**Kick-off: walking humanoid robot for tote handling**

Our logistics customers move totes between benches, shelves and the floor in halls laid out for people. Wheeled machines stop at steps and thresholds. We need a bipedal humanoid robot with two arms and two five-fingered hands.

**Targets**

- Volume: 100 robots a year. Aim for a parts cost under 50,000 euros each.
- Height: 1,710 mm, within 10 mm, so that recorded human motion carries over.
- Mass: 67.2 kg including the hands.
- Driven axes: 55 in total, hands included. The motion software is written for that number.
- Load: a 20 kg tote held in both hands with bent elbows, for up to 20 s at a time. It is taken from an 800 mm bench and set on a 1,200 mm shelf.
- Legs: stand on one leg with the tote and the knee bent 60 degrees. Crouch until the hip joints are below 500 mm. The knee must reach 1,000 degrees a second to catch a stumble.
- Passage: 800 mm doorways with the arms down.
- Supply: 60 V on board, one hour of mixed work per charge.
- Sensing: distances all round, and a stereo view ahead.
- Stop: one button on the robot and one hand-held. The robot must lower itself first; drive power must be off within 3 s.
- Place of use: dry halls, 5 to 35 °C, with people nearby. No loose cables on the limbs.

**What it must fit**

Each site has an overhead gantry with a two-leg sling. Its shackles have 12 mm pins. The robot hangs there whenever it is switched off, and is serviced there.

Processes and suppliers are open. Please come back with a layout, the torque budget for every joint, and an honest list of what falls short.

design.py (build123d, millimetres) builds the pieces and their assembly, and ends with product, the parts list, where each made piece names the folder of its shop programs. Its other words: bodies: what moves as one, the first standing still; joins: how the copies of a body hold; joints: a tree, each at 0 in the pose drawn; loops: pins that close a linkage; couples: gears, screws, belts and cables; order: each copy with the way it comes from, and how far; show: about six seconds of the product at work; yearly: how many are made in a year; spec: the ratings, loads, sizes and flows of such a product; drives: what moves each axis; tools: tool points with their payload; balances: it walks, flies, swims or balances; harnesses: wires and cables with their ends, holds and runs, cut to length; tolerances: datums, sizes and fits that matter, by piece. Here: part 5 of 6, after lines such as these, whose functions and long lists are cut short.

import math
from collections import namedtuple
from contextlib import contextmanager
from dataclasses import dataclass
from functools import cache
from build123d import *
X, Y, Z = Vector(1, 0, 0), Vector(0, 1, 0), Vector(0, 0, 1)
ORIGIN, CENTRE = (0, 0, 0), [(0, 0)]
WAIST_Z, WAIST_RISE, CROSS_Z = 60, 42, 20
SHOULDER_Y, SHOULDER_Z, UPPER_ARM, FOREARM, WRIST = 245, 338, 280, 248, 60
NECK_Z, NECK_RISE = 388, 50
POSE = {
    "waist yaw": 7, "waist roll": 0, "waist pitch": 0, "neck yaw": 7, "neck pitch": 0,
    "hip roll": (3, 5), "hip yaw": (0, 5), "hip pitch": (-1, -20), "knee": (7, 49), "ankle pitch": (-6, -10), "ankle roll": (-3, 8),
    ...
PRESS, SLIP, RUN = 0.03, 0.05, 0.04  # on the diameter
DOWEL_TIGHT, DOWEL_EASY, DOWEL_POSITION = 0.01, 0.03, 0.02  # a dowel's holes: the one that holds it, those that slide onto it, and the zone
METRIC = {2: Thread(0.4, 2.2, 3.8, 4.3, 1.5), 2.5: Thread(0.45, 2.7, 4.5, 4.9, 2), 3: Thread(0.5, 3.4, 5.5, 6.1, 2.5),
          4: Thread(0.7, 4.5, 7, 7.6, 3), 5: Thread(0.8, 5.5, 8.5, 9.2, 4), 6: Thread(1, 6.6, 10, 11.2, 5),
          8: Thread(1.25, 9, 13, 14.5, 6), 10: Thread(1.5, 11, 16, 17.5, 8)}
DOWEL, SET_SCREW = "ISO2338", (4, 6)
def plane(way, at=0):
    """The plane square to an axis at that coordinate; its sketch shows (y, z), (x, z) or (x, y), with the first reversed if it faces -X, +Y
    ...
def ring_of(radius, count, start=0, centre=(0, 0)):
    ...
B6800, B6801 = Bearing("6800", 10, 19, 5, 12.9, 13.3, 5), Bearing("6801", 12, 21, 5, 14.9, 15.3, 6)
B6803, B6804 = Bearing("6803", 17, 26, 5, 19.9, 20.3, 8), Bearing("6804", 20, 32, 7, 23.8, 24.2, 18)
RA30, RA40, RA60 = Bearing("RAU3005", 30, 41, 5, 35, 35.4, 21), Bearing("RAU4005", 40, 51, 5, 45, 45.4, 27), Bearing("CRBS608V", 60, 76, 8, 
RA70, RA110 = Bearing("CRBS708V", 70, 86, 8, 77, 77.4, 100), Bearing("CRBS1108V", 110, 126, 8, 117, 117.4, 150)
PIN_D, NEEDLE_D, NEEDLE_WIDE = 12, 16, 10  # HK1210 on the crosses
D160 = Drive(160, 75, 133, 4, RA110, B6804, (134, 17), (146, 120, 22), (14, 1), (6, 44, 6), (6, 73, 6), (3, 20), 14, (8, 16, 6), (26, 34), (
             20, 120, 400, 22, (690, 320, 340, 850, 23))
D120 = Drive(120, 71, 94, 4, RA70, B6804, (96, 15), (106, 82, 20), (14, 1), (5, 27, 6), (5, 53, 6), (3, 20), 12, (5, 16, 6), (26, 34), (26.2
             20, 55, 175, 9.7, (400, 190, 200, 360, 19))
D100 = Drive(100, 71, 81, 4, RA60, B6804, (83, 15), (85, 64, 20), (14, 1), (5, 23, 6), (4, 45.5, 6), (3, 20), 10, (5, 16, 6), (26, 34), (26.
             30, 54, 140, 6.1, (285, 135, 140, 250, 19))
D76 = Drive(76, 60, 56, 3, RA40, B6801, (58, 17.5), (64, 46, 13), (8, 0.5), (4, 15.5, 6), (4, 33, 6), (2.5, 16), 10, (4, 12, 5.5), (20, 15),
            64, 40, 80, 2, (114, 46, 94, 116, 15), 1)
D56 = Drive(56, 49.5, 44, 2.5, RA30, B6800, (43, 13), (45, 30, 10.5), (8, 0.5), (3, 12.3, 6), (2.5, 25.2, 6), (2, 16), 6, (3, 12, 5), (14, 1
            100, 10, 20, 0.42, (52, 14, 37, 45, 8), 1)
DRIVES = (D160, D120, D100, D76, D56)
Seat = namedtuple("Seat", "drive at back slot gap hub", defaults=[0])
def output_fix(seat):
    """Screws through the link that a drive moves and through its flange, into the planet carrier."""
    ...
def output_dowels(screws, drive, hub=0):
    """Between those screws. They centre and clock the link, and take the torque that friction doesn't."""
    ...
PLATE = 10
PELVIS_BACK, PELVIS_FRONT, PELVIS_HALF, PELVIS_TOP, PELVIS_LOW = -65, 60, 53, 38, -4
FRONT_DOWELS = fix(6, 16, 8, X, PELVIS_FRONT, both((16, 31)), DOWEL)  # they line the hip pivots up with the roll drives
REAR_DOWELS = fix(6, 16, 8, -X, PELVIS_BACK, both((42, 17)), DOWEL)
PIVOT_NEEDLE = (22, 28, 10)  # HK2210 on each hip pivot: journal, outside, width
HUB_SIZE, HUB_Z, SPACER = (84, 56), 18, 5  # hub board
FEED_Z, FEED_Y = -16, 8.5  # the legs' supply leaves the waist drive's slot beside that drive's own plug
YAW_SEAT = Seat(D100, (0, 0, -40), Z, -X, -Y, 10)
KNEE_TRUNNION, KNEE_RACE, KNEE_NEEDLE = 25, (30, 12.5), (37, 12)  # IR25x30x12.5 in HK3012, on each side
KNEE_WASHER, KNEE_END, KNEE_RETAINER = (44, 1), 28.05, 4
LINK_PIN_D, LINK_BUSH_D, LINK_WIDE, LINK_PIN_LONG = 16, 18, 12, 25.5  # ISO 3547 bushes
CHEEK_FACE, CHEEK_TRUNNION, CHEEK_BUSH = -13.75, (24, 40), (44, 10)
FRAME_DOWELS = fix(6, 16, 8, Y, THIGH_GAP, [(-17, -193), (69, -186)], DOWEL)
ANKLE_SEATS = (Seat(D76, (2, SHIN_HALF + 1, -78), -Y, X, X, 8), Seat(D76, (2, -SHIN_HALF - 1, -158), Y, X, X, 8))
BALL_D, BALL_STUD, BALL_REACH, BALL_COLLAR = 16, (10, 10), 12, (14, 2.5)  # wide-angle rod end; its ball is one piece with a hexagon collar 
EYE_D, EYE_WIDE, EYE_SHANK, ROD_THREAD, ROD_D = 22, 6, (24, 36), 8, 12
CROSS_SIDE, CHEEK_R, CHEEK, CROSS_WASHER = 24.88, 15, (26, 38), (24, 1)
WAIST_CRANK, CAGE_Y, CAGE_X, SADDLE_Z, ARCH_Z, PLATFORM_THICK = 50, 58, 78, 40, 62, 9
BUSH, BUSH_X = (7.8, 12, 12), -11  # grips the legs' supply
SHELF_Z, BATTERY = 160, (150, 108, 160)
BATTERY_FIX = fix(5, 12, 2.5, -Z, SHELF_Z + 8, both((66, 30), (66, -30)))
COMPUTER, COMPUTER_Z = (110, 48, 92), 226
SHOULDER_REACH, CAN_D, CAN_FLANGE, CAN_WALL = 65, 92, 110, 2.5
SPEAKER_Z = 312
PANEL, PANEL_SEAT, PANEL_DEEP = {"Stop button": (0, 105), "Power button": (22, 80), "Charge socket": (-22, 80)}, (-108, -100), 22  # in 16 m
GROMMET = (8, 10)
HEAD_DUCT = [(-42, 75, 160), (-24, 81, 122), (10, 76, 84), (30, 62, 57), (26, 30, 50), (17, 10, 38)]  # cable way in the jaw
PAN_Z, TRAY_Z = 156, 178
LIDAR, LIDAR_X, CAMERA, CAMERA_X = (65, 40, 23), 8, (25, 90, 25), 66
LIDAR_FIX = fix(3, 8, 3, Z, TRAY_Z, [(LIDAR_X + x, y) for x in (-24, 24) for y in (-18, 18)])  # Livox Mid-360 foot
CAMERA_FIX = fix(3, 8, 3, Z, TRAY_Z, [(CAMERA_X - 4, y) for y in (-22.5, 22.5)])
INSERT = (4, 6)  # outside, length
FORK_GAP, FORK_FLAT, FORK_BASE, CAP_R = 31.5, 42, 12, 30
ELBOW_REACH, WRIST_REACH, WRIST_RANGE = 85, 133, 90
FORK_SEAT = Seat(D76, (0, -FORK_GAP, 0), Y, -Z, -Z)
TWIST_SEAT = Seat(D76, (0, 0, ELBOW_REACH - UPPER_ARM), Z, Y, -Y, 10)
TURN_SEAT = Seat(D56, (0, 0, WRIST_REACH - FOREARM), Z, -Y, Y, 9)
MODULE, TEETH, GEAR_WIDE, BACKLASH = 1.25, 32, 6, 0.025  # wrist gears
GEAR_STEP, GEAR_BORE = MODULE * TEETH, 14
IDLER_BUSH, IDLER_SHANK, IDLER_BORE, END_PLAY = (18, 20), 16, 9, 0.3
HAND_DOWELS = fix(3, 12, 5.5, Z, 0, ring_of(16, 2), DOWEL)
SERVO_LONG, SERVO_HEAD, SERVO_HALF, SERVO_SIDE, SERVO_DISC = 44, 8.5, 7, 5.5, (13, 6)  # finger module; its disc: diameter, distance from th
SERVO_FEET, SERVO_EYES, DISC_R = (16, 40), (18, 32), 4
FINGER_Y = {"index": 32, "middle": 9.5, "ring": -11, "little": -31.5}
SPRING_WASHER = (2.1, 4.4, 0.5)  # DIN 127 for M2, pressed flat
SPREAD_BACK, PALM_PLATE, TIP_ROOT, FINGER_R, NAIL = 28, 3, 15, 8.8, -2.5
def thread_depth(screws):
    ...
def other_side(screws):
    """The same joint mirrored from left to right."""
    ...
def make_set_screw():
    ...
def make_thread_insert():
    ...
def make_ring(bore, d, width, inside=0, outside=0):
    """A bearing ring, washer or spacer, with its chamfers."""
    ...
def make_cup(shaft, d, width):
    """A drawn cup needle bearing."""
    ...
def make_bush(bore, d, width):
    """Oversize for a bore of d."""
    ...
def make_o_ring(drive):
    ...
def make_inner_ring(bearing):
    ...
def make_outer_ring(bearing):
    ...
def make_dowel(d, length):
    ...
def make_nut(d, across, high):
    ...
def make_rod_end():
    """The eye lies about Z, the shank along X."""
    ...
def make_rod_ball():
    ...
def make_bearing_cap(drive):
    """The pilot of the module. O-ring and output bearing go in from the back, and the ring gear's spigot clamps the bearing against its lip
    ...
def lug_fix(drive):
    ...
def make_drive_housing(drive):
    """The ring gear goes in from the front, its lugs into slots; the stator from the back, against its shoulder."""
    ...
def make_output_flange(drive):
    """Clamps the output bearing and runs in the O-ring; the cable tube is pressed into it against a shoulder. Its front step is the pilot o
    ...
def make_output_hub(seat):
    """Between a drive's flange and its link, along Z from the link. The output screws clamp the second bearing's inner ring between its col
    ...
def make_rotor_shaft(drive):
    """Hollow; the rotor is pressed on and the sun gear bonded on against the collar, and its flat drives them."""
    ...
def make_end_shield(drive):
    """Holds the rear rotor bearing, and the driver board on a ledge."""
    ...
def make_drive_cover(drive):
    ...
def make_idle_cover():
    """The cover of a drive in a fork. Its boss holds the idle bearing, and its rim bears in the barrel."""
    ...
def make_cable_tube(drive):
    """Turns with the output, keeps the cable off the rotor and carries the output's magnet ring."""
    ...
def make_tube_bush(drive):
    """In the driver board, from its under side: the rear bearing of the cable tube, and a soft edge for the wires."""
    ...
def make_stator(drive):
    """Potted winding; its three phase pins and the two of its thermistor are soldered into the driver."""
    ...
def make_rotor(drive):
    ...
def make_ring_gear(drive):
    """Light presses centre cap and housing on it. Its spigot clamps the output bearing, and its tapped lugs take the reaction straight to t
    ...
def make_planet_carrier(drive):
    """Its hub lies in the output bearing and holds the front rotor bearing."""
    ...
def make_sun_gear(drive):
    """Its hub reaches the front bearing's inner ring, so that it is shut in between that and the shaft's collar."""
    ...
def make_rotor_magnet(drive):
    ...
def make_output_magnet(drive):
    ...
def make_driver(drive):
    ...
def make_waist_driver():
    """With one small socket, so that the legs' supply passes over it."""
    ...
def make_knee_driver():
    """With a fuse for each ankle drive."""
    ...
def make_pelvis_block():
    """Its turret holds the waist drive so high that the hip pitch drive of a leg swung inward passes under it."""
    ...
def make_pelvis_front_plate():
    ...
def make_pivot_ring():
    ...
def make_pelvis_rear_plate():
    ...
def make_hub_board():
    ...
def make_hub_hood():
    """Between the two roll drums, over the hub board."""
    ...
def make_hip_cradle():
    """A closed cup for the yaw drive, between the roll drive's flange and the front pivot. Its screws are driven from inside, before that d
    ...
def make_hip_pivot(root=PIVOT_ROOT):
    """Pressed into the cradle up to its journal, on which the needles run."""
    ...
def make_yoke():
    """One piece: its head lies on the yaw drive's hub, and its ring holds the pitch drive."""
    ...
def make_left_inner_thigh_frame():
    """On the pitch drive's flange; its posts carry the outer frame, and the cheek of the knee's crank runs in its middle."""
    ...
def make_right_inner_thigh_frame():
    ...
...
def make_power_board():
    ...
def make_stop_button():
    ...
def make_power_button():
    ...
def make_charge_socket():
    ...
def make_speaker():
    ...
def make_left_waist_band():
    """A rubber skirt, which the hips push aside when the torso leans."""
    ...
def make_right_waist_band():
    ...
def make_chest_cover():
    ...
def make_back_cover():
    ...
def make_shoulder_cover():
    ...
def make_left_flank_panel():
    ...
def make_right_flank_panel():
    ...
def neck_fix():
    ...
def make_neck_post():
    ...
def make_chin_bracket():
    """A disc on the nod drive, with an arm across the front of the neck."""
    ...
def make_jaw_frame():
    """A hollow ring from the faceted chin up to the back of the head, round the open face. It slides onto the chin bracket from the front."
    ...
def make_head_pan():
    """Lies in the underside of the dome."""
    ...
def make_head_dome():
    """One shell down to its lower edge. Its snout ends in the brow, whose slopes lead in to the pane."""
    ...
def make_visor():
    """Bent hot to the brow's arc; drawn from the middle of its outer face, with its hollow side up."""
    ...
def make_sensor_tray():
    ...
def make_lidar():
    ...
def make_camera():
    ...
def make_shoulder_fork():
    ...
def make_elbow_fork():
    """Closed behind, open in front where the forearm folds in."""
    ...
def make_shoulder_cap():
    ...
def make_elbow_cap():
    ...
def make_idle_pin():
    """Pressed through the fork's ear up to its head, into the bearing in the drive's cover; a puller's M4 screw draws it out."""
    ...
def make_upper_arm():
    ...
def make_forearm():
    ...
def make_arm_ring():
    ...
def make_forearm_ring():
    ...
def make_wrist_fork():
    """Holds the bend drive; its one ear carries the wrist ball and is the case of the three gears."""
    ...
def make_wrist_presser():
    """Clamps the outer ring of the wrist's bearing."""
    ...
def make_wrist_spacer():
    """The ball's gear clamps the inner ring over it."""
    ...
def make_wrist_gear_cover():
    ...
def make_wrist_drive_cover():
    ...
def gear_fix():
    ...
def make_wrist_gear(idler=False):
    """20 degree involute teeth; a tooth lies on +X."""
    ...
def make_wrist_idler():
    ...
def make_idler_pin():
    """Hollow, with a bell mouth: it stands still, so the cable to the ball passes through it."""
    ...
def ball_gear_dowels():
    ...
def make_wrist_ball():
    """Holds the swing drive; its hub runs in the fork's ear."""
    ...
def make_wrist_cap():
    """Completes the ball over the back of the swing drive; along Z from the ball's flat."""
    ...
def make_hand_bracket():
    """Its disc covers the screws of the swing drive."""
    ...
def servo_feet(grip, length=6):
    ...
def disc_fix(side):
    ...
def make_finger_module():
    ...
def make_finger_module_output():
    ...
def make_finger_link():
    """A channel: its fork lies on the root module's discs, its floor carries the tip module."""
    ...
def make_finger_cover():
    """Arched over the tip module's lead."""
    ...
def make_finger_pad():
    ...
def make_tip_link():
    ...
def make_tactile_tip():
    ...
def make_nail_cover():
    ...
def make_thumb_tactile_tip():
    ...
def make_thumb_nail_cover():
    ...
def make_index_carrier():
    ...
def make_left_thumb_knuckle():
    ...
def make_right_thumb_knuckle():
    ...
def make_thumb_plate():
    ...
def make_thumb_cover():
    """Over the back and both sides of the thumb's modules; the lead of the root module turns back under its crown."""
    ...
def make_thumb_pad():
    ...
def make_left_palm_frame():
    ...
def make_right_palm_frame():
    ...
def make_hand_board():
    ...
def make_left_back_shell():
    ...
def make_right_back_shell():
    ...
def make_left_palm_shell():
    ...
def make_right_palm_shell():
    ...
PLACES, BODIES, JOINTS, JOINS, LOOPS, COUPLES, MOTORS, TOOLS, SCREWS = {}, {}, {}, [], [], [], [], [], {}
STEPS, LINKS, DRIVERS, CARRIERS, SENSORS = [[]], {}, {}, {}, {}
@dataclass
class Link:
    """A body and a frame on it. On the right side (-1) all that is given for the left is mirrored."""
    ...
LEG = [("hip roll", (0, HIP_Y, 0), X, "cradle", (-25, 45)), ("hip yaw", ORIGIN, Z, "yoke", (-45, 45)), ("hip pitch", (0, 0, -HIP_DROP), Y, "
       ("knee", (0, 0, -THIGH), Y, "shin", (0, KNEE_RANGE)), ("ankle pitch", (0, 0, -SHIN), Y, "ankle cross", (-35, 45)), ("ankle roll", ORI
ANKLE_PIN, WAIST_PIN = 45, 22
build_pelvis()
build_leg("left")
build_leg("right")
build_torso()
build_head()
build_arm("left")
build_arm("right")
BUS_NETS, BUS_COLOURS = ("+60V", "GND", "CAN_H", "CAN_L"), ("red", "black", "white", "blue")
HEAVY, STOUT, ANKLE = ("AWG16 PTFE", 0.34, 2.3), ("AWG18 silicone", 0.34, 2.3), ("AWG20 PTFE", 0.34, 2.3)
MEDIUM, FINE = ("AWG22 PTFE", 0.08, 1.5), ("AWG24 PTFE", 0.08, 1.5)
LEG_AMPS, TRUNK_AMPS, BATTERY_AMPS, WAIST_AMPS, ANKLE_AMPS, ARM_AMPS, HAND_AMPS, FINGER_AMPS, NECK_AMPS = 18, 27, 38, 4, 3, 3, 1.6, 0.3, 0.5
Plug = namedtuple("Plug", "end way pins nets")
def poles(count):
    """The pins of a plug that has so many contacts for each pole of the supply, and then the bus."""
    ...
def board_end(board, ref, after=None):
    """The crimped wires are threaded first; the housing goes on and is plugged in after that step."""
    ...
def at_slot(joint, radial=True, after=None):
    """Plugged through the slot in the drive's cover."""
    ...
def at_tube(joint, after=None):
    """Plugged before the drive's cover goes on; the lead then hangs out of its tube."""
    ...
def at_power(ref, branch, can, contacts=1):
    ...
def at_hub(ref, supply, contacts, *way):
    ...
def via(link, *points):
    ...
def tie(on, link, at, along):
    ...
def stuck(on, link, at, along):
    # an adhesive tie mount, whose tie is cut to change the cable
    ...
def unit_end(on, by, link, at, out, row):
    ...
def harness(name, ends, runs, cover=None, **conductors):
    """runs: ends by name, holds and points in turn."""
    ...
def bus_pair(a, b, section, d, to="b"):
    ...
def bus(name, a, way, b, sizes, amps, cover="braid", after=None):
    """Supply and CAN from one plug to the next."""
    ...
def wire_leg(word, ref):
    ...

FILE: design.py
def wire_torso():
    torso, neck, head = (LINKS[name] for name in ("torso", "neck", "head"))
    power = lambda ref: board_end("Power board-1", ref)
    harness("battery", {"a": unit_end("Battery-1", "lead", torso, (-50, -14, SHELF_Z + 8 + BATTERY[2]), Z, Y), "b": power("J1")}, [["a", *via(torso, (-70, -8, 356)), "b"]], after="Power board-1",
            wires=[["BATTERY", "a.1", "b.2", "8 mm2 silicone red", BATTERY_AMPS], ["GND", "a.2", "b.1", "8 mm2 silicone black", BATTERY_AMPS]])
    waist, bush = DRIVERS["waist yaw"][1], {"by": "Cable bush-1", "after": "Cable bush-1", "at": torso.at((BUSH_X, 0, ARCH_Z + BUSH[2] / 2)), "along": torso.way(-Z)}
    under_cover = via(waist, *[(0, 0, z) for z in (3, D100.motor, D100.back)], (14, FEED_Y, D100.length - 5.5), (D100.d / 2, FEED_Y, D100.length - 5))
    bus("legs", at_power("J2", "LEGS", "LEG", 4), [*via(torso, (-70, 0, 145), (-14, 0, 104)), bush, *via(torso, (0, 0, CROSS_Z)), *under_cover,
                                                   stuck("Pelvis rear plate-1", PELVIS, (PELVIS_BACK - PLATE / 2, 5, FEED_Z - 5), -X)],
        at_hub("J1", "+60V", 4, (-122, 0, -14), (-104, 2, -28)), HEAVY, TRUNK_AMPS, "sleeve", "@waist yaw driver")
    bus("waist yaw", at_hub("J4", "WAIST_60V", 1, (-112, -8, 10)), via(PELVIS, (-122, -26, -8), (-100, -20, -26), (-72, -7, FEED_Z)),
        at_slot("waist yaw")._replace(way=via(waist, (D100.d / 2, -FEED_Y, D100.length - 5)), pins=poles(1)), HEAVY, WAIST_AMPS)
    single = ([1], [3], [5], [6])
    bus("neck yaw", at_power("J7", "NECK", "BODY"), via(torso, (-84, 25, 332), (-56, 12, 343)), at_slot("neck yaw"), FINE, NECK_AMPS)
    bus("neck pitch", at_tube("neck yaw")._replace(pins=single), via(neck, (0, 10, 13)), at_slot("neck pitch"), FINE, NECK_AMPS, "sleeve")
    panel = lambda piece: {**unit_end(f"{piece}-1", "solder", torso, (PANEL_SEAT[0] + PANEL_DEEP, *PANEL[piece]), X, Y), "pitch": 3}
    for piece, plug, nets, wire, amps in (("Power button", "JST PH 2", ("ON", "ON_RETURN"), "AWG24", 0.01), ("Charge socket", "JST VH 2", ("CHARGE", "CHARGE_RETURN"), "AWG18 silicone", 5)):
        y = PANEL[piece][0] * 0.6
        harness(piece.lower(), {"a": panel(piece), "b": unit_end("Battery-1", plug, torso, (-22, y, SHELF_Z + 8), -Z, Y)}, [["a", *via(torso, (-62, y, 86), (-25, y, 126)), "b"]], "sleeve", after="@back",
                wires=[[net, f"a.{k + 1}", f"b.{k + 1}", f"{wire} {BUS_COLOURS[k]}", amps] for k, net in enumerate(nets)])
    harness("stop button", {"a": power("J8"), "b": panel("Stop button")},
            [["a", *via(torso, (-86, -34, 140), (-64, -22, 110)), "b"]], "twisted", after="Power board-1",
            wires=[[net, f"a.{k}", f"b.{k}", "AWG24 yellow", 0.01] for k, net in enumerate(("+12V", "STOP_1", "+12V", "STOP_2"), 1)])
    for side, computer, refs, rail, amps in ((1, "Task computer-1", ("J3", "J5", "J10"), "TASK_24V", 2.75), (-1, "Motion computer-1", ("J4", "J6", "J11"), "MOTION_12V", 2.9)):
        half = Link("torso", torso.frame, side)
        word = half.word.lower()
        bus(f"{word} waist", at_power(refs[0], f"{word.upper()}_WAIST", "BODY", 2), via(half, (-86, 94, 185), (-72, 114, 120)), at_slot(f"{word} waist crank"), STOUT, WAIST_AMPS)
        bus(f"{word} shoulder pitch", at_power(refs[1], f"{word.upper()}_ARM", word.upper()),
            [*via(half, (-88, 90, 306), (-86, 62, 332)), tie(f"Cage side-{1 + (side < 0)}", half, (-59, CAGE_Y - 1.7, 340), X), *via(half, (-18, 62, 352), (0, 88, 366))],
            at_slot(f"{word} shoulder pitch", False), MEDIUM, ARM_AMPS)
        harness(f"{word} computer", {"a": power(refs[2]), "b": unit_end(computer, "JST VH 2", half, (-COMPUTER[0] / 2, 100, 231), -X, Z)}, [["a", *via(half, (-84, 94, 231)), "b"]], after="Power board-1",
                wires=[[rail, "a.1", "b.1", "AWG18 silicone yellow", amps], ["GND", "a.2", "b.2", "AWG18 silicone black", amps]])
    ports = {end: unit_end(f"{name} computer-1", "RJ45", torso, (COMPUTER[0] / 2, y, 205), X, Z) for end, name, y in (("a", "Task", 88), ("b", "Motion", -88))}
    harness("computer link", ports, [["a", *via(torso, (94, 70, 205)), stuck("Battery-1", torso, (BATTERY[0] / 2 + 2, 0, 205), -Y), *via(torso, (94, -70, 205)), "b"]], after="Power board-1",
            cables=[{"kind": "slim Cat6 patch cable", "d": 3.8, "from": "a", "to": "b", "amps": 0.02}])
    buses = [(at_power("J9", None, name)._replace(pins=([], [], [2 * k + 1], [2 * k + 2]))) for k, name in enumerate(("LEG", "BODY", "LEFT", "RIGHT"))]
    harness("CAN buses", {"a": power("J9"), "b": unit_end("Motion computer-1", "JST GH 8", torso, (-COMPUTER[0] / 2, -94, 262), -X, Z)}, [["a", *via(torso, (-80, -89, 265)), "b"]], after="Power board-1",
            cables=[bus_pair(plug, plug, *FINE[1:]) for plug in buses])
    top = COMPUTER_Z + COMPUTER[2] / 2
    harness("speaker", {"a": unit_end("Task computer-1", "JST PH 2", torso, (COMPUTER[0] / 2, 90, 250), X, Z), "b": {**unit_end("Speaker-1", "solder", torso, (91, 0, SPEAKER_Z - 11), -Z, Y), "pitch": 3}},
            [["a", *via(torso, (88, 70, 240), (92, 20, 240)), "b"]], "twisted", after="@chest", wires=[["AUDIO+", "a.1", "b.1", "AWG26 red", 0.8], ["AUDIO-", "a.2", "b.2", "AWG26 black", 0.8]])
    crown, throat = stuck("Sensor tray-1", head, (-24, 48, TRAY_Z - 2), Y - X), stuck("Jaw frame-1", head, Vector(HEAD_DUCT[-1]) + (1.5, 3.5, 3), Vector(HEAD_DUCT[-1]) - HEAD_DUCT[-2])
    nape = stuck("Drive cover 56-1", torso, (-14, 15, NECK_Z - D56.length - 2), Y - X)
    ends = {"lidar": unit_end("Lidar-1", "lead", head, (LIDAR_X - LIDAR[0] / 2, 16, TRAY_Z - 12), -X, Y), "camera": unit_end("Stereo camera-1", "lead", head, (CAMERA_X - CAMERA[0] / 2, 37, TRAY_Z - 8), -X, Z),
            "supply": power("J12"), **{name: {**unit_end("Task computer-1", "JST GH 5", torso, (-COMPUTER[0] / 2, y, top - 14), -X, Z), "fitted_in_place": True, "after": "Power board-1", "keyed": "label"}
                                       for name, y in (("net", 98), ("usb", 82))}}
    cores = lambda *nets: [[net, str(k), str(k), colour, amps] for k, (net, colour, amps) in enumerate(nets, 1)]
    harness("head", ends, [["lidar", crown], ["camera", crown],
                           [crown, *via(head, *HEAD_DUCT[:-1]), throat, *via(head, (-8, -4, 36), (-36, -10, 8)), tie("Neck post-1", neck, (-32, -14.5, 20), X - Z),
                            *via(neck, (-8, -3, 11), ORIGIN, (0, 0, -D56.length)), nape],
                           [nape, *via(torso, (-90, 50, 335), (-94, 94, 300)), "net"], [nape, *via(torso, (-94, 46, 335), (-98, 84, 300)), "usb"], [nape, *via(torso, (-80, -10, 340)), "supply"]],
            wires=[["LIDAR_24V", "lidar.6", "supply.1", "AWG24 PTFE yellow", 0.3], ["GND", "lidar.7", "supply.2", "AWG24 PTFE black", 0.3]],
            cables=[{"kind": "4x0.05 screened robot cable, two 100 ohm Ethernet pairs", "d": 2.2, "from": "lidar", "to": "net",
                     "cores": cores(("TX+", "orange", 0.02), ("TX-", "white", 0.02), ("RX+", "green", 0.02), ("RX-", "grey", 0.02))},
                    {"kind": "4x0.08 screened robot cable, 90 ohm USB pair and supply", "d": 2.2, "from": "camera", "to": "usb",
                     "cores": cores(("+5V", "red", 0.6), ("D-", "white", 0.02), ("D+", "green", 0.02), ("USB_GND", "black", 0.6))}])


def through_fork(source, joint, piece, fork, reach):
    """From a drive's tube into the channel of the fork that it turns, and there by an inline pair to the lead of the drive in that fork: the limb is unplugged under the cap."""
    names, level = (f"{joint} feed", joint), -(FORK_FLAT + FORK_GAP + output_fix(FORK_SEAT).grip) / 2
    half = lambda mate, out: Plug({**unit_end(piece, "Micro-Fit 1x4", fork, (0, level, 33), out, X), "mates": mate, "after": f"@{joint.replace('shoulder roll', 'arm').replace('elbow', 'forearm')}",
                                   "fitted_in_place": True}, [], poles(1), BUS_NETS)
    bus(names[0], at_tube(source), via(fork, (0, -6, reach - 5), (0, -20, reach - 7), (0, -36, reach - 8)), half(f"{names[1]}.b", Z), MEDIUM, ARM_AMPS, None)
    bus(names[1], at_tube(joint), via(fork, (0, level, 10)), half(f"{names[0]}.b", -Z), MEDIUM, ARM_AMPS, None)


def wire_arm(word):
    fork, barrel, elbow, fore, wrist, ball, hand = (LINKS[f"{word} {name}"] for name in ("shoulder fork", "shoulder barrel", "elbow fork", "forearm", "wrist fork", "wrist ball", "hand"))
    pitch, roll, twist, bend, turn, pinion, swing = (f"{word} {name}" for name in ("shoulder pitch", "shoulder roll", "arm twist", "elbow", "forearm twist", "wrist pinion", "wrist swing"))
    number, palm, wrist = 1 + (hand.side < 0), hand.sub(Pos(0, 0, -WRIST)), wrist.turned(Z)
    board, doubled = f"Hand board-{number}", ([1, 1], [2, 2], [3], [4])  # two wires in a terminal that takes their joint section
    through_fork(pitch, roll, f"Shoulder fork-{number}", fork, SHOULDER_REACH)
    bus(twist, at_slot(roll), via(barrel, (0, 22, -80)), at_slot(twist, False), MEDIUM, ARM_AMPS, "twisted")
    through_fork(twist, bend, f"Elbow fork-{number}", elbow.unmirrored, ELBOW_REACH)
    bus(turn, at_slot(bend)._replace(pins=doubled), via(fore.unmirrored, (0, 0, -52)), at_slot(turn, False), FINE, ARM_AMPS, None)
    bus(f"{word} wrist bend", at_tube(turn), [], at_slot(pinion), FINE, ARM_AMPS, None)
    behind = at_tube(pinion)._replace(way=via(DRIVERS[pinion][1], (0, 0, D56.length), (-8, 0, D56.length + 13), (-27, 0, D56.length + 13), (-34, 0, D56.length)))
    over_gears = stuck(f"Idler pin-{number}", wrist, (0, -51.4, GEAR_STEP - 9), -Z)
    bus(swing, behind, [stuck(f"Drive housing 56-{3 * number + 1}", wrist, (0, -8, 49), -Y), *via(wrist, (0, -28, 42), (0, -42, GEAR_STEP + 1)), over_gears, *via(wrist, (0, -52, 12)), *via(ball.turned(X), (0, -40, 0), (-10, -30.4, 0))], at_slot(swing), FINE, ARM_AMPS, "sleeve")
    bus(f"{word} hand", at_tube(swing), [*via(hand, (29, 0, -10)), tie(f"Hand bracket-{number}", hand, (28.5, 1.2, -28), -Z), *via(hand, (28, 0, -42), (10, 0, -48), (-5, 0, -66))],
        Plug(board_end(board, "J1", f"@{word} hand"), [], poles(2), BUS_NETS), FINE, HAND_AMPS, "sleeve")
    round_edge = lambda y: via(palm, (7, y, -34), (2, -28, -20), (-6, -38, -28))
    under_cover = via(LINKS[f"{word} thumb"], (-4, -1, -48), (-8.4, -4, -45), (-10, -6, -36), (-10, -7, -12))
    ways = {"thumb root": under_cover + via(palm, (2, 40, -30)), "thumb tip": via(palm, (2, 42, -40)), "index spread": round_edge(-28), "thumb swing": round_edge(-24)}
    sockets = ("thumb root", "thumb tip", "index tip", "index root", "middle tip", "middle root", "ring root", "ring tip", "little root", "little tip", "index spread", "thumb swing")
    for k, joint in enumerate(sockets[::hand.side], 1):
        (module_copy, case), (finger, kind) = DRIVERS[f"{word} {joint}"], joint.split()
        over_knuckle = kind == "tip" and finger != "thumb"
        way = via(DRIVERS[f"{word} {finger} root"][1], (-10, 0, 0), (-8.5, 0, 20), (-8, 0, 40)) if over_knuckle else ways.get(joint, [])
        lead = unit_end(module_copy, "lead", case, (-6 * over_knuckle, 0, SERVO_LONG), Z, Y)
        harness(f"{word} {joint}", {"a": lead, "b": board_end(board, f"J{k + 1}")}, [["a", *way, "b"]], after=board,
                wires=[[net, f"a.{pin}", f"b.{pin}", f"AWG32 PTFE {BUS_COLOURS[pin - 1]}", FINGER_AMPS if pin < 3 else 0.05] for pin, net in enumerate((f"FINGER_{k}", *BUS_NETS[1:]), 1)])


def wire_sensors():
    for sensor, (link, output) in SENSORS.items():
        thumb = "thumb" in link.name
        start = ((-1, 11, -TIP_ROOT), Z - X * 0.5, Y) if thumb else ((-2, FINGER_R - 0.2, -TIP_ROOT - 2), Y * 0.2 - X, Z)
        ends = {"a": unit_end(sensor, "lead", link, *start),
                "b": {**unit_end(output, "solder", link, (-2, SERVO_DISC[1] + 0.3, 0), Y * 0.4 - X, Z), "pitch": 0.65, "fitted_in_place": True}}
        harness(f"{link.name} sensor", ends, [["a", *via(link, (-6, 11, -8) if thumb else (-8.2, 7.4, -14), (-8.2, 7.2, -3)), "b"]],
                wires=[[net, f"a.{k}", f"b.{k}", "AWG32 PTFE black", 0.02] for k, net in enumerate(("+3V3", "GND", "SCL", "SDA"), 1)])


wire_torso()
wire_leg("left", "J2")
wire_leg("right", "J3")
wire_arm("left")
wire_arm("right")
wire_sensors()


def move(seconds, trunk=None, left=None, right=None):
    angles = {joint: angle - POSE[joint] for joint, angle in (trunk or {}).items()}
    for k, (word, limbs) in enumerate((("left", left), ("right", right))):
        angles |= {f"{word} {joint}": angle - POSE[joint][k] for joint, angle in (limbs or {}).items()}
    return {"move": angles, "seconds": seconds}


def trunk_at(*angles):
    return dict(zip(("waist yaw", "waist roll", "waist pitch", "neck yaw", "neck pitch"), angles))


def arm_at(*angles):
    return dict(zip(("shoulder pitch", "shoulder roll", "arm twist", "elbow", "forearm twist", "wrist bend", "wrist swing"), angles))


def leg_at(*angles):
    return {joint: angle for (joint, *_), angle in zip(LEG, angles)}


def fingers_at(root, tip):
    return {**{f"{finger} {joint}": angle for finger in (*FINGER_Y, "thumb") for joint, angle in (("root", root), ("tip", tip))}, "thumb swing": root / 2, "index spread": 0}


STANDING_LEG, OPEN_HAND, GRIP = leg_at(*(POSE[joint][0] for joint, *_ in LEG)), fingers_at(0, 5), fingers_at(50, 65)
READY, REACH, CARRY, LIFT = arm_at(-35, 12, 0, -80, -85, 0, 0), arm_at(-65, 8, -10, -25, -75, 15, 20), arm_at(-10, 6, -8, -85, -85, 0, 5), arm_at(-100, 6, -10, -30, -80, 0, -25)
SHOW = [
    move(0.6, trunk_at(7, 0, 0, 40, 0), right=READY | leg_at(3, 0, -16, 36, -20, -3)),
    move(0.7, trunk_at(10, 0, 0, 50, -8), READY, OPEN_HAND | STANDING_LEG),
    move(0.9, trunk_at(50, 0, 25, 0, 0), REACH | OPEN_HAND, REACH),
    move(0.5, {"neck pitch": 20}, GRIP, GRIP),
    move(1, trunk_at(0, 4, 0, 0, 0), CARRY | leg_at(6, 0, -65, 100, -20, -8), CARRY),
    move(0.6, trunk_at(-10, 0, 0, -45, -10), STANDING_LEG),
    move(0.7, trunk_at(-25, -8, 0, -25, -15), right=leg_at(12, 15, -50, 80, -15, -10)),
    move(1, trunk_at(-50, 0, -5, 0, -20), LIFT, LIFT | STANDING_LEG),
    move(0.5, left=OPEN_HAND, right=OPEN_HAND),
]

# What the pieces are made of
AL6061, AL7075, STEEL, CASE_STEEL = "aluminium 6061-T6", "aluminium 7075-T6", "alloy steel 42CrMo4", "case-hardening steel 16MnCr5"
BLACK, GUNMETAL, SILVER = "#222326 anodised aluminium", "#37383c anodised aluminium", "#b9bbc0 anodised aluminium"
LIGHT, GREY, DARK, GLOSS = "#c3c5ca paint", "#8e9096 paint", "#27282b paint", "#151517 paint"


def pair(*names):
    return [f"{side} {name}" for name in names for side in ("Left", "Right")]


def sized(*names):
    return [f"{name} {drive.d}" for name in names for drive in DRIVES]


def female(screws, depth=None):
    """The tapped holes of a bought unit."""
    return [{"male": False, "d": screws.size, "pitch": METRIC[screws.size].pitch, "from": list(screws.plane.from_local_coords((*p, 0))),
             "to": list(screws.plane.from_local_coords((*p, -(depth or thread_depth(screws)))))} for p in screws.points]


def male(d, start, end):
    return [{"male": True, "d": d, "pitch": METRIC[d].pitch, "from": start, "to": end}]


def bought(name, material, finish, grams, **more):
    return {"bought": name, "material": material, "finish": finish, "grams": grams, **more}


def module_pieces(drive):
    motor = f"frameless torque motor {drive.stator[0]} x {drive.stator[2]}, 60 V, {drive.motor_peak:g} Nm peak, with thermistor"
    # two simple stages find room round the hollow shaft only in the largest size
    reducer = f"{'two-stage' if drive == D160 else '3K compound'} planetary reducer set {drive.gear[0]} x {drive.gear[1]}, {drive.ratio}:1, ring with mounting lugs"
    stator, rotor, ring, carrier, sun = drive.grams
    threads = female(output_fix(Seat(drive, (0, 0, drive.flange), Z, X, X)), drive.roller.width + 3)
    pieces = {"Stator": bought(motor, "copper", "copper", stator), "Rotor": bought(motor, "steel", "blackened steel", rotor),
              "Ring gear": bought(reducer, "steel", "blackened steel", ring, threads=female(lug_fix(drive), drive.lug_thick)),
              "Planet carrier": bought(reducer, "steel", "steel", carrier, threads=threads), "Sun gear": bought(reducer, "steel", "steel", sun),
              **({"O-ring": {"bought": f"ORING {drive.roller.inner}x{drive.o_ring}"}} if drive.o_ring else {}),
              "Rotor encoder ring": bought(f"magnetic encoder pole ring {drive.ball.bore + 10} for drive {drive.d}", "ferrite", "black plastic", 2),
              "Output encoder ring": bought(f"magnetic encoder pole ring {drive.ball.bore + 3} for drive {drive.d}", "ferrite", "black plastic", drive.ball.bore / 20)}
    return {f"{name} {drive.d}": piece for name, piece in pieces.items()}


MADE = [
    (AL7075, BLACK, [*sized("Bearing cap", "Drive housing", "Output flange"), "Output hub 100", "Output hub 76", "Output hub 56", "Ankle hub", "Idle cover", "Shoulder hub", "Shoulder presser", "Shoulder spacer",
                     "Wrist presser", "Wrist spacer", "Pelvis block", "Pelvis rear plate", "Hip cradle", "Yoke", "Knee crank", "Crank cheek", "Knee retainer", "Ankle crank",
                     *pair("inner thigh frame", "outer thigh frame", "shin", "palm frame", "thumb knuckle"), "Toe block", "Heel block", "Waist platform",
                     "Waist cross", "Waist saddle", "Waist crank", "Hoist eye", "Long ankle rod", "Short ankle rod", "Waist rod", "Finger link", "Tip link", "Index carrier", "Thumb plate"]),
    (AL7075, "#74767b anodised aluminium", ["Pelvis front plate", "Foot"]),
    (AL7075, SILVER, ["Shoulder fork", "Elbow fork", "Wrist fork", "Wrist ball", "Hand bracket"]),
    (AL6061, SILVER, ["Upper arm", "Forearm", "Cage side", "Battery shelf", "Neck deck", "Shoulder can"]),
    (AL7075, GUNMETAL, ["Neck post", "Chin bracket"]),
    (AL6061, BLACK, [*sized("End shield", "Drive cover"), "Arm ring", "Forearm ring"]),
    ("aluminium 5052-H32", "aluminium", ["Sensor tray"]),
    ("aluminium 5052-H32", BLACK, ["Pivot ring"]),
    ("acetal (POM)", "white plastic", ["Tube bush 14", "Tube bush 8"]),
    (STEEL, "blackened steel", [*sized("Rotor shaft"), "Knee link", "Idle pin", "Idler pin"]),
    (CASE_STEEL, "blackened steel", ["Hip pivot"]),
    (CASE_STEEL, "steel", ["Link pin", "Ankle cross", "Wrist gear", "Wrist idler"]),
    ("stainless steel 304", "stainless steel", sized("Cable tube")),
    ("PA12", GREY, ["Chest cover", "Jaw frame", *pair("thigh front shell", "thigh back shell")]),
    ("PA12", LIGHT, ["Back cover", "Shoulder cowl", *pair("back shell"), "Finger cover", "Nail cover", "Thumb cover", "Thumb nail cover"]),
    ("PA12", "#b9bbc0 paint", ["Wrist gear cover", "Wrist drive cover", "Wrist cap"]),
    ("PA12", DARK, ["Shoulder cover", "Hub hood", "Hip cap", *pair("knee cuff")]),
    ("PA12", "#4e4f54 paint", ["Shin guard"]),
    ("PA12", GLOSS, ["Head dome", "Head pan", "Shoulder cap", "Elbow cap", *pair("palm shell"), "Finger pad", "Thumb pad"]),
    ("acrylic", "clear", ["Visor"]),
    ("foam", "#19191b foam", pair("outer thigh panel", "inner thigh panel", "flank panel")),
    ("rubber PU", "#27282b rubber", pair("waist band")),
    ("rubber NR", "black rubber", ["Sole"]),
]
FINGER_MODULE = "coreless finger servo gear module 24 V with driver and encoder, 1.5 Nm"
ROD_END = f"high-misalignment rod end with hardened M{BALL_STUD[0]} ball stud, M{ROD_THREAD} shank"
PANEL_THREAD = [{"male": True, "d": 16, "pitch": 1, "from": [0, 0, -7], "to": [0, 0, -PANEL_DEEP]}]
PIECES = {
    **{name: {"folder": name.lower().replace(" ", "_"), "material": material, "finish": finish} for material, finish, names in MADE for name in names},
    **{name: {"folder": name.lower().replace(" ", "_"), "material": "FR4", "finish": "black plastic"} for name in (*sized("Driver board"), "Waist driver", "Knee driver", "Power board", "Hub board", "Hand board")},
    **{name: piece for drive in DRIVES for name, piece in module_pieces(drive).items()},
    **{f"Bearing {b.name} {ring} ring": {"bought": f"BEARING {b.name}"} for b in (B6800, B6801, B6803, B6804) for ring in ("inner", "outer")},
    **{f"Bearing {b.name} {ring} ring": bought(f"crossed roller bearing {b.name}{'UU, sealed,' * (b.width > 5)} {b.bore} x {b.d} x {b.width}", "steel", "steel", b.grams / 2)
       for b in (RA30, RA40, RA60, RA70, RA110) for ring in ("inner", "outer")},
    **SCREWS,
    "Set screw M{}x{}".format(*SET_SCREW): {"bought": "ISO4026 M{}x{}".format(*SET_SCREW), "finish": "blackened steel"},
    "Needle bearing": bought("drawn cup needle bearing HK1210", "steel", "steel", 5),
    "Hip needle bearing": bought("drawn cup needle bearing HK2210", "steel", "steel", 13),
    "Knee needle bearing": bought("drawn cup needle bearing HK3012", "steel", "steel", 23),
    "Knee inner race": bought("needle bearing inner ring IR25x30x12.5", "steel", "steel", 21),
    "Cheek bush": bought("polymer plain bush GSM-4044-10", "PA6", "black plastic", 4),
    "Link bush": bought(f"steel-backed PTFE bush {LINK_PIN_D} x {LINK_BUSH_D} x {LINK_WIDE}", "steel", "steel", 4.5),
    "Idler bush": bought("polymer plain bush GSM-1820-06", "PA6", "black plastic", 0.5),
    "Thrust washer": bought(f"polymer thrust washer {KNEE_RACE[0]} x {KNEE_WASHER[0]} x {KNEE_WASHER[1]}", "PA6", "black plastic", 1.2),
    "Cross washer": bought(f"polymer thrust washer {PIN_D} x {CROSS_WASHER[0]} x {CROSS_WASHER[1]}", "PA6", "black plastic", 0.5),
    "Ankle pin": bought(f"hardened dowel pin ISO 8734 {PIN_D} x {ANKLE_PIN}", "steel", "steel", 40),
    "Waist pin": bought(f"hardened dowel pin ISO 8734 {PIN_D} x {WAIST_PIN}", "steel", "steel", 19),
    "Rod end": bought(ROD_END, "steel", "blackened steel", 20, threads=male(ROD_THREAD, [EYE_D / 2 + 6, 0, 0], [EYE_SHANK[1], 0, 0])),
    "Rod end ball": bought(ROD_END, "steel", "steel", 27, threads=male(BALL_STUD[0], [0, 0, -BALL_REACH], [0, 0, -BALL_REACH - BALL_STUD[1]])),
    "Lock nut": {"bought": f"ISO4035 M{ROD_THREAD}", "finish": "blackened steel"},
    "Thread insert": {"bought": f"INSERT M3x{INSERT[1]}"},
    "Cable bush": bought("split rubber strain relief bush {} x {} x {}".format(*BUSH), "rubber NBR", "black rubber", 1.2),
    "Neck grommet": bought("rubber sleeve grommet 8 x 10 x 4.5", "rubber NBR", "black rubber", 0.2),
    "Spring washer": bought("split lock washer DIN 127 M2", "steel", "blackened steel", 0.03),
    "Board spacer": bought("nylon spacer 3.2 x 6 x 5", "PA6", "white plastic", 0.1),
    "Finger module": bought(FINGER_MODULE, "steel", "blackened steel", 42, threads=female(servo_feet(2), 5)),
    "Finger module output": bought(FINGER_MODULE, "steel", "steel", 10, threads=female(disc_fix(1)._replace(points=ring_of(DISC_R, 4)), 2 * SERVO_DISC[1])),
    "Tactile tip": bought("tactile fingertip sensor, 12 x 10 points", "TPU", "black rubber", 6),
    "Thumb tactile tip": bought("tactile thumb tip sensor, 12 x 10 points", "TPU", "black rubber", 18),
    "Battery": bought("lithium-ion battery pack 16S3P 60 V 15 Ah, 45 A and 135 A peak, with protection, thermistor, main fuse, switched output and charge input", "aluminium", "#2b4a7a paint", 5200, threads=female(BATTERY_FIX)),
    "Task computer": bought("computer 275 TOPS, 24 V 60 W, with heat sink, fan and two Ethernet ports", "aluminium", GUNMETAL, 700),
    "Motion computer": bought("computer 80 TOPS, 12 V 35 W, with heat sink, fan, Ethernet, four CAN FD ports, Wi-Fi and a receiver for the hand-held stop", "aluminium", GUNMETAL, 600),
    "Lidar": bought("360 degree lidar Livox Mid-360, 9 to 27 V, 6.5 W, 18 W at start", "aluminium", "black plastic", 265, threads=female(LIDAR_FIX)),
    "Stereo camera": bought("USB stereo camera with microphone array, 90 x 25 x 25", "aluminium", "black plastic", 75, threads=female(CAMERA_FIX)),
    "Speaker": bought("speaker 40 mm, 4 ohm 3 W", "steel", "black plastic", 30),
    "Stop button": bought("two-channel emergency stop button M16x1, 24 V 1 A", "PA6", "#c0281e plastic", 14, threads=PANEL_THREAD),
    "Power button": bought("latching push button switch M16x1, 24 V 1 A", "aluminium", "black plastic", 10, threads=PANEL_THREAD),
    "Charge socket": bought("touch-proof two-pole panel socket M16x1, 125 V 7 A", "PA6", "black plastic", 6, threads=PANEL_THREAD),
    "Panel nut": bought("panel nut M16x1", "PA6", "black plastic", 0.5, threads=[{"male": False, "d": 16, "pitch": 1, "from": [0, 0, 0], "to": [0, 0, 4]}]),
}


def dowel_patterns():
    """By piece: its round dowels, each with a height over their mating plane that lies in its holes."""
    patterns = {
        "Pelvis block": [(FRONT_DOWELS, -1), (REAR_DOWELS, -1)], "Pelvis front plate": [(FRONT_DOWELS, 1)], "Pelvis rear plate": [(REAR_DOWELS, 1)],
        "Left inner thigh frame": [(FRAME_DOWELS, -1)], "Left outer thigh frame": [(FRAME_DOWELS, 1)],
        "Wrist gear": [(output_dowels(gear_fix(), D56), 1)], "Wrist ball": [(ball_gear_dowels(), -1)],
        "Hand bracket": [(HAND_DOWELS._replace(plane=plane(Z, -WRIST)), 1)], "Left palm frame": [(HAND_DOWELS, -1)],
    }
    return patterns | {name.replace("Left", "Right"): [(other_side(dowels), height) for dowels, height in sets] for name, sets in patterns.items() if name.startswith("Left")}


TOLERANCES = {name: {"features": [{"at": [round(c, 3) for c in dowels.plane.from_local_coords((*p, height))], "d": dowels.size, "position": DOWEL_POSITION}
                                  for dowels, height in sets for p in dowels.points]} for name, sets in dowel_patterns().items()}


def copies(name, piece):
    return [place * piece for place in PLACES[name]]


if __name__ == "__main__":
    assembly = Compound(children=[
        *copies("Pelvis block", make_pelvis_block()),  # Pelvis block
        *copies("Pelvis rear plate", make_pelvis_rear_plate()),  # Pelvis rear plate
        *copies("Spring washer", make_ring(*SPRING_WASHER)),  # Spring washer
        *copies("Board spacer", make_ring(3.2, 6, SPACER)),  # Board spacer
        *copies("Hub board", make_hub_board()),  # Hub board
        *copies("Waist driver", make_waist_driver()),  # Waist driver
        *copies("Knee driver", make_knee_driver()),  # Knee driver
        *copies("Hip cradle", make_hip_cradle()),  # Hip cradle
        *copies("Pelvis front plate", make_pelvis_front_plate()),  # Pelvis front plate
        *copies("Hip pivot", make_hip_pivot()),  # Hip pivot
        *copies("Hip needle bearing", make_cup(*PIVOT_NEEDLE)),  # Hip needle bearing
        *copies("Pivot ring", make_pivot_ring()),  # Pivot ring
        *copies("Hub hood", make_hub_hood()),  # Hub hood
        *copies("Yoke", make_yoke()),  # Yoke
        *copies("Left inner thigh frame", make_left_inner_thigh_frame()),  # Left inner thigh frame
        *copies("Left outer thigh frame", make_left_outer_thigh_frame()),  # Left outer thigh frame
        *copies("Knee crank", make_knee_crank()),  # Knee crank
        *copies("Crank cheek", make_crank_cheek()),  # Crank cheek
        *copies("Cheek bush", make_bush(CHEEK_TRUNNION[1], *CHEEK_BUSH)),  # Cheek bush
        *copies("Thrust washer", make_ring(KNEE_RACE[0] + 0.2, *KNEE_WASHER)),  # Thrust washer
        *copies("Left shin", make_left_shin()),  # Left shin
        *copies("Knee needle bearing", make_cup(KNEE_RACE[0], *KNEE_NEEDLE)),  # Knee needle bearing
        *copies("Knee inner race", make_ring(KNEE_TRUNNION, *KNEE_RACE, inside=0.3)),  # Knee inner race
        *copies("Needle bearing", make_cup(PIN_D, NEEDLE_D, NEEDLE_WIDE)),  # Needle bearing
        *copies("Ankle cross", make_ankle_cross()),  # Ankle cross
        *copies("Toe block", make_toe_block()),  # Toe block
        *copies("Heel block", make_heel_block()),  # Heel block
        *copies("Foot", make_foot()),  # Foot
        *copies("Sole", make_sole()),  # Sole
        *copies("Ankle pin", make_dowel(PIN_D, ANKLE_PIN)),  # Ankle pin
        *copies("Ankle crank", make_ankle_crank()),  # Ankle crank
        *copies("Ankle hub", make_output_hub(ANKLE_SEATS[0])),  # Ankle hub
        *copies("Long ankle rod", make_long_ankle_rod()),  # Long ankle rod
        *copies("Lock nut", make_nut(ROD_THREAD, 13, 4)),  # Lock nut
        *copies("Rod end", make_rod_end()),  # Rod end
        *copies("Rod end ball", make_rod_ball()),  # Rod end ball
        *copies("Short ankle rod", make_short_ankle_rod()),  # Short ankle rod
        *copies("Knee link", make_knee_link()),  # Knee link
        *copies("Link bush", make_bush(LINK_PIN_D + RUN, LINK_BUSH_D, LINK_WIDE)),  # Link bush
        *copies("Link pin", make_link_pin()),  # Link pin
        *copies("Knee retainer", make_knee_retainer()),  # Knee retainer
        *copies("Shin guard", make_shin_guard()),  # Shin guard
        *copies("Left thigh front shell", make_left_thigh_front_shell()),  # Left thigh front shell
        *copies("Left thigh back shell", make_left_thigh_back_shell()),  # Left thigh back shell
        *copies("Left knee cuff", make_left_knee_cuff()),  # Left knee cuff
        *copies("Left inner thigh panel", make_left_inner_thigh_panel()),  # Left inner thigh panel
        *copies("Left outer thigh panel", make_left_outer_thigh_panel()),  # Left outer thigh panel
        *copies("Hip cap", make_hip_cap()),  # Hip cap
        *copies("Right inner thigh frame", make_right_inner_thigh_frame()),  # Right inner thigh frame

        *copies("Right outer thigh frame", make_right_outer_thigh_frame()),  # Right outer thigh frame
        *copies("Right shin", make_right_shin()),  # Right shin
        *copies("Right thigh front shell", make_right_thigh_front_shell()),  # Right thigh front shell
        *copies("Right thigh back shell", make_right_thigh_back_shell()),  # Right thigh back shell
        *copies("Right knee cuff", make_right_knee_cuff()),  # Right knee cuff
        *copies("Right inner thigh panel", make_right_inner_thigh_panel()),  # Right inner thigh panel
        *copies("Right outer thigh panel", make_right_outer_thigh_panel()),  # Right outer thigh panel
        *copies("Waist platform", make_waist_platform()),  # Waist platform
        *copies("Waist cross", make_waist_cross()),  # Waist cross
        *copies("Waist pin", make_dowel(PIN_D, WAIST_PIN)),  # Waist pin
        *copies("Cross washer", make_ring(PIN_D + 0.2, *CROSS_WASHER)),  # Cross washer
        *copies("Waist saddle", make_waist_saddle()),  # Waist saddle
        *copies("Cable bush", make_ring(*BUSH)),  # Cable bush
        *copies("Cage side", make_cage_side()),  # Cage side
        *copies("Hoist eye", make_hoist_eye()),  # Hoist eye
        *copies("Waist crank", make_waist_crank()),  # Waist crank
        *copies("Waist rod", make_waist_rod()),  # Waist rod
        *copies("Battery shelf", make_battery_shelf()),  # Battery shelf
        *copies("Battery", make_battery()),  # Battery
        *copies("Neck deck", make_neck_deck()),  # Neck deck
        *copies("Set screw M4x6", make_set_screw()),  # Set screw M4x6
        *copies("Task computer", make_computer()),  # Task computer
        *copies("Shoulder can", make_shoulder_can()),  # Shoulder can
        *copies("Shoulder hub", make_shoulder_hub()),  # Shoulder hub
        *copies("Shoulder presser", make_shoulder_presser()),  # Shoulder presser
        *copies("Shoulder spacer", make_shoulder_spacer()),  # Shoulder spacer
        *copies("Shoulder cowl", make_shoulder_cowl()),  # Shoulder cowl
        *copies("Motion computer", make_computer()),  # Motion computer
        *copies("Power board", make_power_board()),  # Power board
        *copies("Chest cover", make_chest_cover()),  # Chest cover
        *copies("Speaker", make_speaker()),  # Speaker
        *copies("Back cover", make_back_cover()),  # Back cover
        *copies("Stop button", make_stop_button()),  # Stop button
        *copies("Panel nut", make_nut(16, 19, 4)),  # Panel nut
        *copies("Power button", make_power_button()),  # Power button
        *copies("Charge socket", make_charge_socket()),  # Charge socket
        *copies("Neck post", make_neck_post()),  # Neck post
        *copies("Neck grommet", make_bush(*GROMMET, neck_fix().grip)),  # Neck grommet
        *copies("Chin bracket", make_chin_bracket()),  # Chin bracket
        *copies("Shoulder cover", make_shoulder_cover()),  # Shoulder cover
        *copies("Left flank panel", make_left_flank_panel()),  # Left flank panel
        *copies("Left waist band", make_left_waist_band()),  # Left waist band
        *copies("Right flank panel", make_right_flank_panel()),  # Right flank panel
        *copies("Right waist band", make_right_waist_band()),  # Right waist band
        *copies("Jaw frame", make_jaw_frame()),  # Jaw frame
        *copies("Thread insert", make_thread_insert()),  # Thread insert
        *copies("Head pan", make_head_pan()),  # Head pan
        *copies("Sensor tray", make_sensor_tray()),  # Sensor tray
        *copies("Lidar", make_lidar()),  # Lidar
        *copies("Stereo camera", make_camera()),  # Stereo camera
        *copies("Head dome", make_head_dome()),  # Head dome
        *copies("Visor", make_visor()),  # Visor
        *copies("Shoulder fork", make_shoulder_fork()),  # Shoulder fork
        *copies("Upper arm", make_upper_arm()),  # Upper arm
        *copies("Arm ring", make_arm_ring()),  # Arm ring
        *copies("Elbow fork", make_elbow_fork()),  # Elbow fork
        *copies("Forearm", make_forearm()),  # Forearm
        *copies("Forearm ring", make_forearm_ring()),  # Forearm ring
        *copies("Wrist fork", make_wrist_fork()),  # Wrist fork
        *copies("Wrist ball", make_wrist_ball()),  # Wrist ball
        *copies("Wrist cap", make_wrist_cap()),  # Wrist cap
        *copies("Wrist presser", make_wrist_presser()),  # Wrist presser
        *copies("Wrist spacer", make_wrist_spacer()),  # Wrist spacer
        *copies("Wrist gear", make_wrist_gear()),  # Wrist gear
        *copies("Wrist idler", make_wrist_idler()),  # Wrist idler
        *copies("Idler bush", make_bush(IDLER_BUSH[0] + RUN, IDLER_BUSH[1], GEAR_WIDE)),  # Idler bush
        *copies("Idler pin", make_idler_pin()),  # Idler pin
        *copies("Left palm frame", make_left_palm_frame()),  # Left palm frame
        *copies("Finger link", make_finger_link()),  # Finger link
        *copies("Finger module", make_finger_module()),  # Finger module
        *copies("Finger module output", make_finger_module_output()),  # Finger module output
        *copies("Tip link", make_tip_link()),  # Tip link
        *copies("Tactile tip", make_tactile_tip()),  # Tactile tip
        *copies("Nail cover", make_nail_cover()),  # Nail cover
        *copies("Finger cover", make_finger_cover()),  # Finger cover
        *copies("Finger pad", make_finger_pad()),  # Finger pad
        *copies("Index carrier", make_index_carrier()),  # Index carrier
        *copies("Thumb plate", make_thumb_plate()),  # Thumb plate
        *copies("Thumb tactile tip", make_thumb_tactile_tip()),  # Thumb tactile tip
        *copies("Thumb nail cover", make_thumb_nail_cover()),  # Thumb nail cover
        *copies("Thumb cover", make_thumb_cover()),  # Thumb cover
        *copies("Thumb pad", make_thumb_pad()),  # Thumb pad
        *copies("Left thumb knuckle", make_left_thumb_knuckle()),  # Left thumb knuckle
        *copies("Hand board", make_hand_board()),  # Hand board
        *copies("Left back shell", make_left_back_shell()),  # Left back shell
        *copies("Left palm shell", make_left_palm_shell()),  # Left palm shell
        *copies("Hand bracket", make_hand_bracket()),  # Hand bracket
        *copies("Wrist gear cover", make_wrist_gear_cover()),  # Wrist gear cover
        *copies("Wrist drive cover", make_wrist_drive_cover()),  # Wrist drive cover
        *copies("Idle cover", make_idle_cover()),  # Idle cover
        *copies("Idle pin", make_idle_pin()),  # Idle pin
        *copies("Elbow cap", make_elbow_cap()),  # Elbow cap
        *copies("Shoulder cap", make_shoulder_cap()),  # Shoulder cap
        *copies("Right palm frame", make_right_palm_frame()),  # Right palm frame
        *copies("Right thumb knuckle", make_right_thumb_knuckle()),  # Right thumb knuckle
        *copies("Right back shell", make_right_back_shell()),  # Right back shell
        *copies("Right palm shell", make_right_palm_shell()),  # Right palm shell
        *copies("Bearing cap 100", make_bearing_cap(D100)),  # Bearing cap 100
        *copies("Drive housing 100", make_drive_housing(D100)),  # Drive housing 100
        *copies("Ring gear 100", make_ring_gear(D100)),  # Ring gear 100
        *copies("Planet carrier 100", make_planet_carrier(D100)),  # Planet carrier 100
        *copies("Sun gear 100", make_sun_gear(D100)),  # Sun gear 100
        *copies("Output flange 100", make_output_flange(D100)),  # Output flange 100
        *copies("Stator 100", make_stator(D100)),  # Stator 100
        *copies("Rotor shaft 100", make_rotor_shaft(D100)),  # Rotor shaft 100
        *copies("Rotor 100", make_rotor(D100)),  # Rotor 100
        *copies("End shield 100", make_end_shield(D100)),  # End shield 100
        *copies("Rotor encoder ring 100", make_rotor_magnet(D100)),  # Rotor encoder ring 100
        *copies("Cable tube 100", make_cable_tube(D100)),  # Cable tube 100
        *copies("Output encoder ring 100", make_output_magnet(D100)),  # Output encoder ring 100
        *copies("Driver board 100", make_driver(D100)),  # Driver board 100
        *copies("Drive cover 100", make_drive_cover(D100)),  # Drive cover 100
        *copies("Bearing cap 120", make_bearing_cap(D120)),  # Bearing cap 120
        *copies("Drive housing 120", make_drive_housing(D120)),  # Drive housing 120
        *copies("Ring gear 120", make_ring_gear(D120)),  # Ring gear 120
        *copies("Planet carrier 120", make_planet_carrier(D120)),  # Planet carrier 120
        *copies("Sun gear 120", make_sun_gear(D120)),  # Sun gear 120
        *copies("Output flange 120", make_output_flange(D120)),  # Output flange 120
        *copies("Stator 120", make_stator(D120)),  # Stator 120
        *copies("Rotor shaft 120", make_rotor_shaft(D120)),  # Rotor shaft 120
        *copies("Rotor 120", make_rotor(D120)),  # Rotor 120
        *copies("End shield 120", make_end_shield(D120)),  # End shield 120
        *copies("Rotor encoder ring 120", make_rotor_magnet(D120)),  # Rotor encoder ring 120
        *copies("Cable tube 120", make_cable_tube(D120)),  # Cable tube 120
        *copies("Output encoder ring 120", make_output_magnet(D120)),  # Output encoder ring 120
        *copies("Driver board 120", make_driver(D120)),  # Driver board 120
        *copies("Drive cover 120", make_drive_cover(D120)),  # Drive cover 120
        *copies("Bearing cap 160", make_bearing_cap(D160)),  # Bearing cap 160
        *copies("Drive housing 160", make_drive_housing(D160)),  # Drive housing 160
        *copies("Ring gear 160", make_ring_gear(D160)),  # Ring gear 160
        *copies("Planet carrier 160", make_planet_carrier(D160)),  # Planet carrier 160
        *copies("Sun gear 160", make_sun_gear(D160)),  # Sun gear 160
        *copies("Output flange 160", make_output_flange(D160)),  # Output flange 160
        *copies("Stator 160", make_stator(D160)),  # Stator 160
        *copies("Rotor shaft 160", make_rotor_shaft(D160)),  # Rotor shaft 160
        *copies("Rotor 160", make_rotor(D160)),  # Rotor 160
        *copies("End shield 160", make_end_shield(D160)),  # End shield 160
        *copies("Rotor encoder ring 160", make_rotor_magnet(D160)),  # Rotor encoder ring 160
        *copies("Cable tube 160", make_cable_tube(D160)),  # Cable tube 160
        *copies("Output encoder ring 160", make_output_magnet(D160)),  # Output encoder ring 160
        *copies("Driver board 160", make_driver(D160)),  # Driver board 160
        *copies("Drive cover 160", make_drive_cover(D160)),  # Drive cover 160
        *copies("Bearing cap 76", make_bearing_cap(D76)),  # Bearing cap 76
        *copies("Drive housing 76", make_drive_housing(D76)),  # Drive housing 76
        *copies("Ring gear 76", make_ring_gear(D76)),  # Ring gear 76
        *copies("Planet carrier 76", make_planet_carrier(D76)),  # Planet carrier 76
        *copies("Sun gear 76", make_sun_gear(D76)),  # Sun gear 76
        *copies("O-ring 76", make_o_ring(D76)),  # O-ring 76
        *copies("Output flange 76", make_output_flange(D76)),  # Output flange 76
        *copies("Stator 76", make_stator(D76)),  # Stator 76
        *copies("Rotor shaft 76", make_rotor_shaft(D76)),  # Rotor shaft 76
        *copies("Rotor 76", make_rotor(D76)),  # Rotor 76
        *copies("End shield 76", make_end_shield(D76)),  # End shield 76
        *copies("Rotor encoder ring 76", make_rotor_magnet(D76)),  # Rotor encoder ring 76
        *copies("Cable tube 76", make_cable_tube(D76)),  # Cable tube 76
        *copies("Output encoder ring 76", make_output_magnet(D76)),  # Output encoder ring 76
        *copies("Driver board 76", make_driver(D76)),  # Driver board 76
        *copies("Drive cover 76", make_drive_cover(D76)),  # Drive cover 76
        *copies("Bearing cap 56", make_bearing_cap(D56)),  # Bearing cap 56
        *copies("Drive housing 56", make_drive_housing(D56)),  # Drive housing 56
        *copies("Ring gear 56", make_ring_gear(D56)),  # Ring gear 56
        *copies("Planet carrier 56", make_planet_carrier(D56)),  # Planet carrier 56
        *copies("Sun gear 56", make_sun_gear(D56)),  # Sun gear 56
        *copies("O-ring 56", make_o_ring(D56)),  # O-ring 56
        *copies("Output flange 56", make_output_flange(D56)),  # Output flange 56
        *copies("Stator 56", make_stator(D56)),  # Stator 56
        *copies("Rotor shaft 56", make_rotor_shaft(D56)),  # Rotor shaft 56
        *copies("Rotor 56", make_rotor(D56)),  # Rotor 56
        *copies("End shield 56", make_end_shield(D56)),  # End shield 56
        *copies("Rotor encoder ring 56", make_rotor_magnet(D56)),  # Rotor encoder ring 56
        *copies("Cable tube 56", make_cable_tube(D56)),  # Cable tube 56
        *copies("Output encoder ring 56", make_output_magnet(D56)),  # Output encoder ring 56
        *copies("Driver board 56", make_driver(D56)),  # Driver board 56
        *copies("Drive cover 56", make_drive_cover(D56)),  # Drive cover 56
        *copies("Output hub 100", make_output_hub(YAW_SEAT)),  # Output hub 100
        *copies("Output hub 76", make_output_hub(TWIST_SEAT)),  # Output hub 76
        *copies("Output hub 56", make_output_hub(TURN_SEAT)),  # Output hub 56
        *copies("Tube bush 14", make_tube_bush(D100)),  # Tube bush 14
        *copies("Tube bush 8", make_tube_bush(D76)),  # Tube bush 8
        *copies("Bearing CRBS608V outer ring", make_outer_ring(RA60)),  # Bearing CRBS608V outer ring
        *copies("Bearing CRBS608V inner ring", make_inner_ring(RA60)),  # Bearing CRBS608V inner ring
        *copies("Bearing 6804 outer ring", make_outer_ring(B6804)),  # Bearing 6804 outer ring
        *copies("Bearing 6804 inner ring", make_inner_ring(B6804)),  # Bearing 6804 inner ring
        *copies("Bearing CRBS708V outer ring", make_outer_ring(RA70)),  # Bearing CRBS708V outer ring
        *copies("Bearing CRBS708V inner ring", make_inner_ring(RA70)),  # Bearing CRBS708V inner ring
        *copies("Bearing CRBS1108V outer ring", make_outer_ring(RA110)),  # Bearing CRBS1108V outer ring
        *copies("Bearing CRBS1108V inner ring", make_inner_ring(RA110)),  # Bearing CRBS1108V inner ring
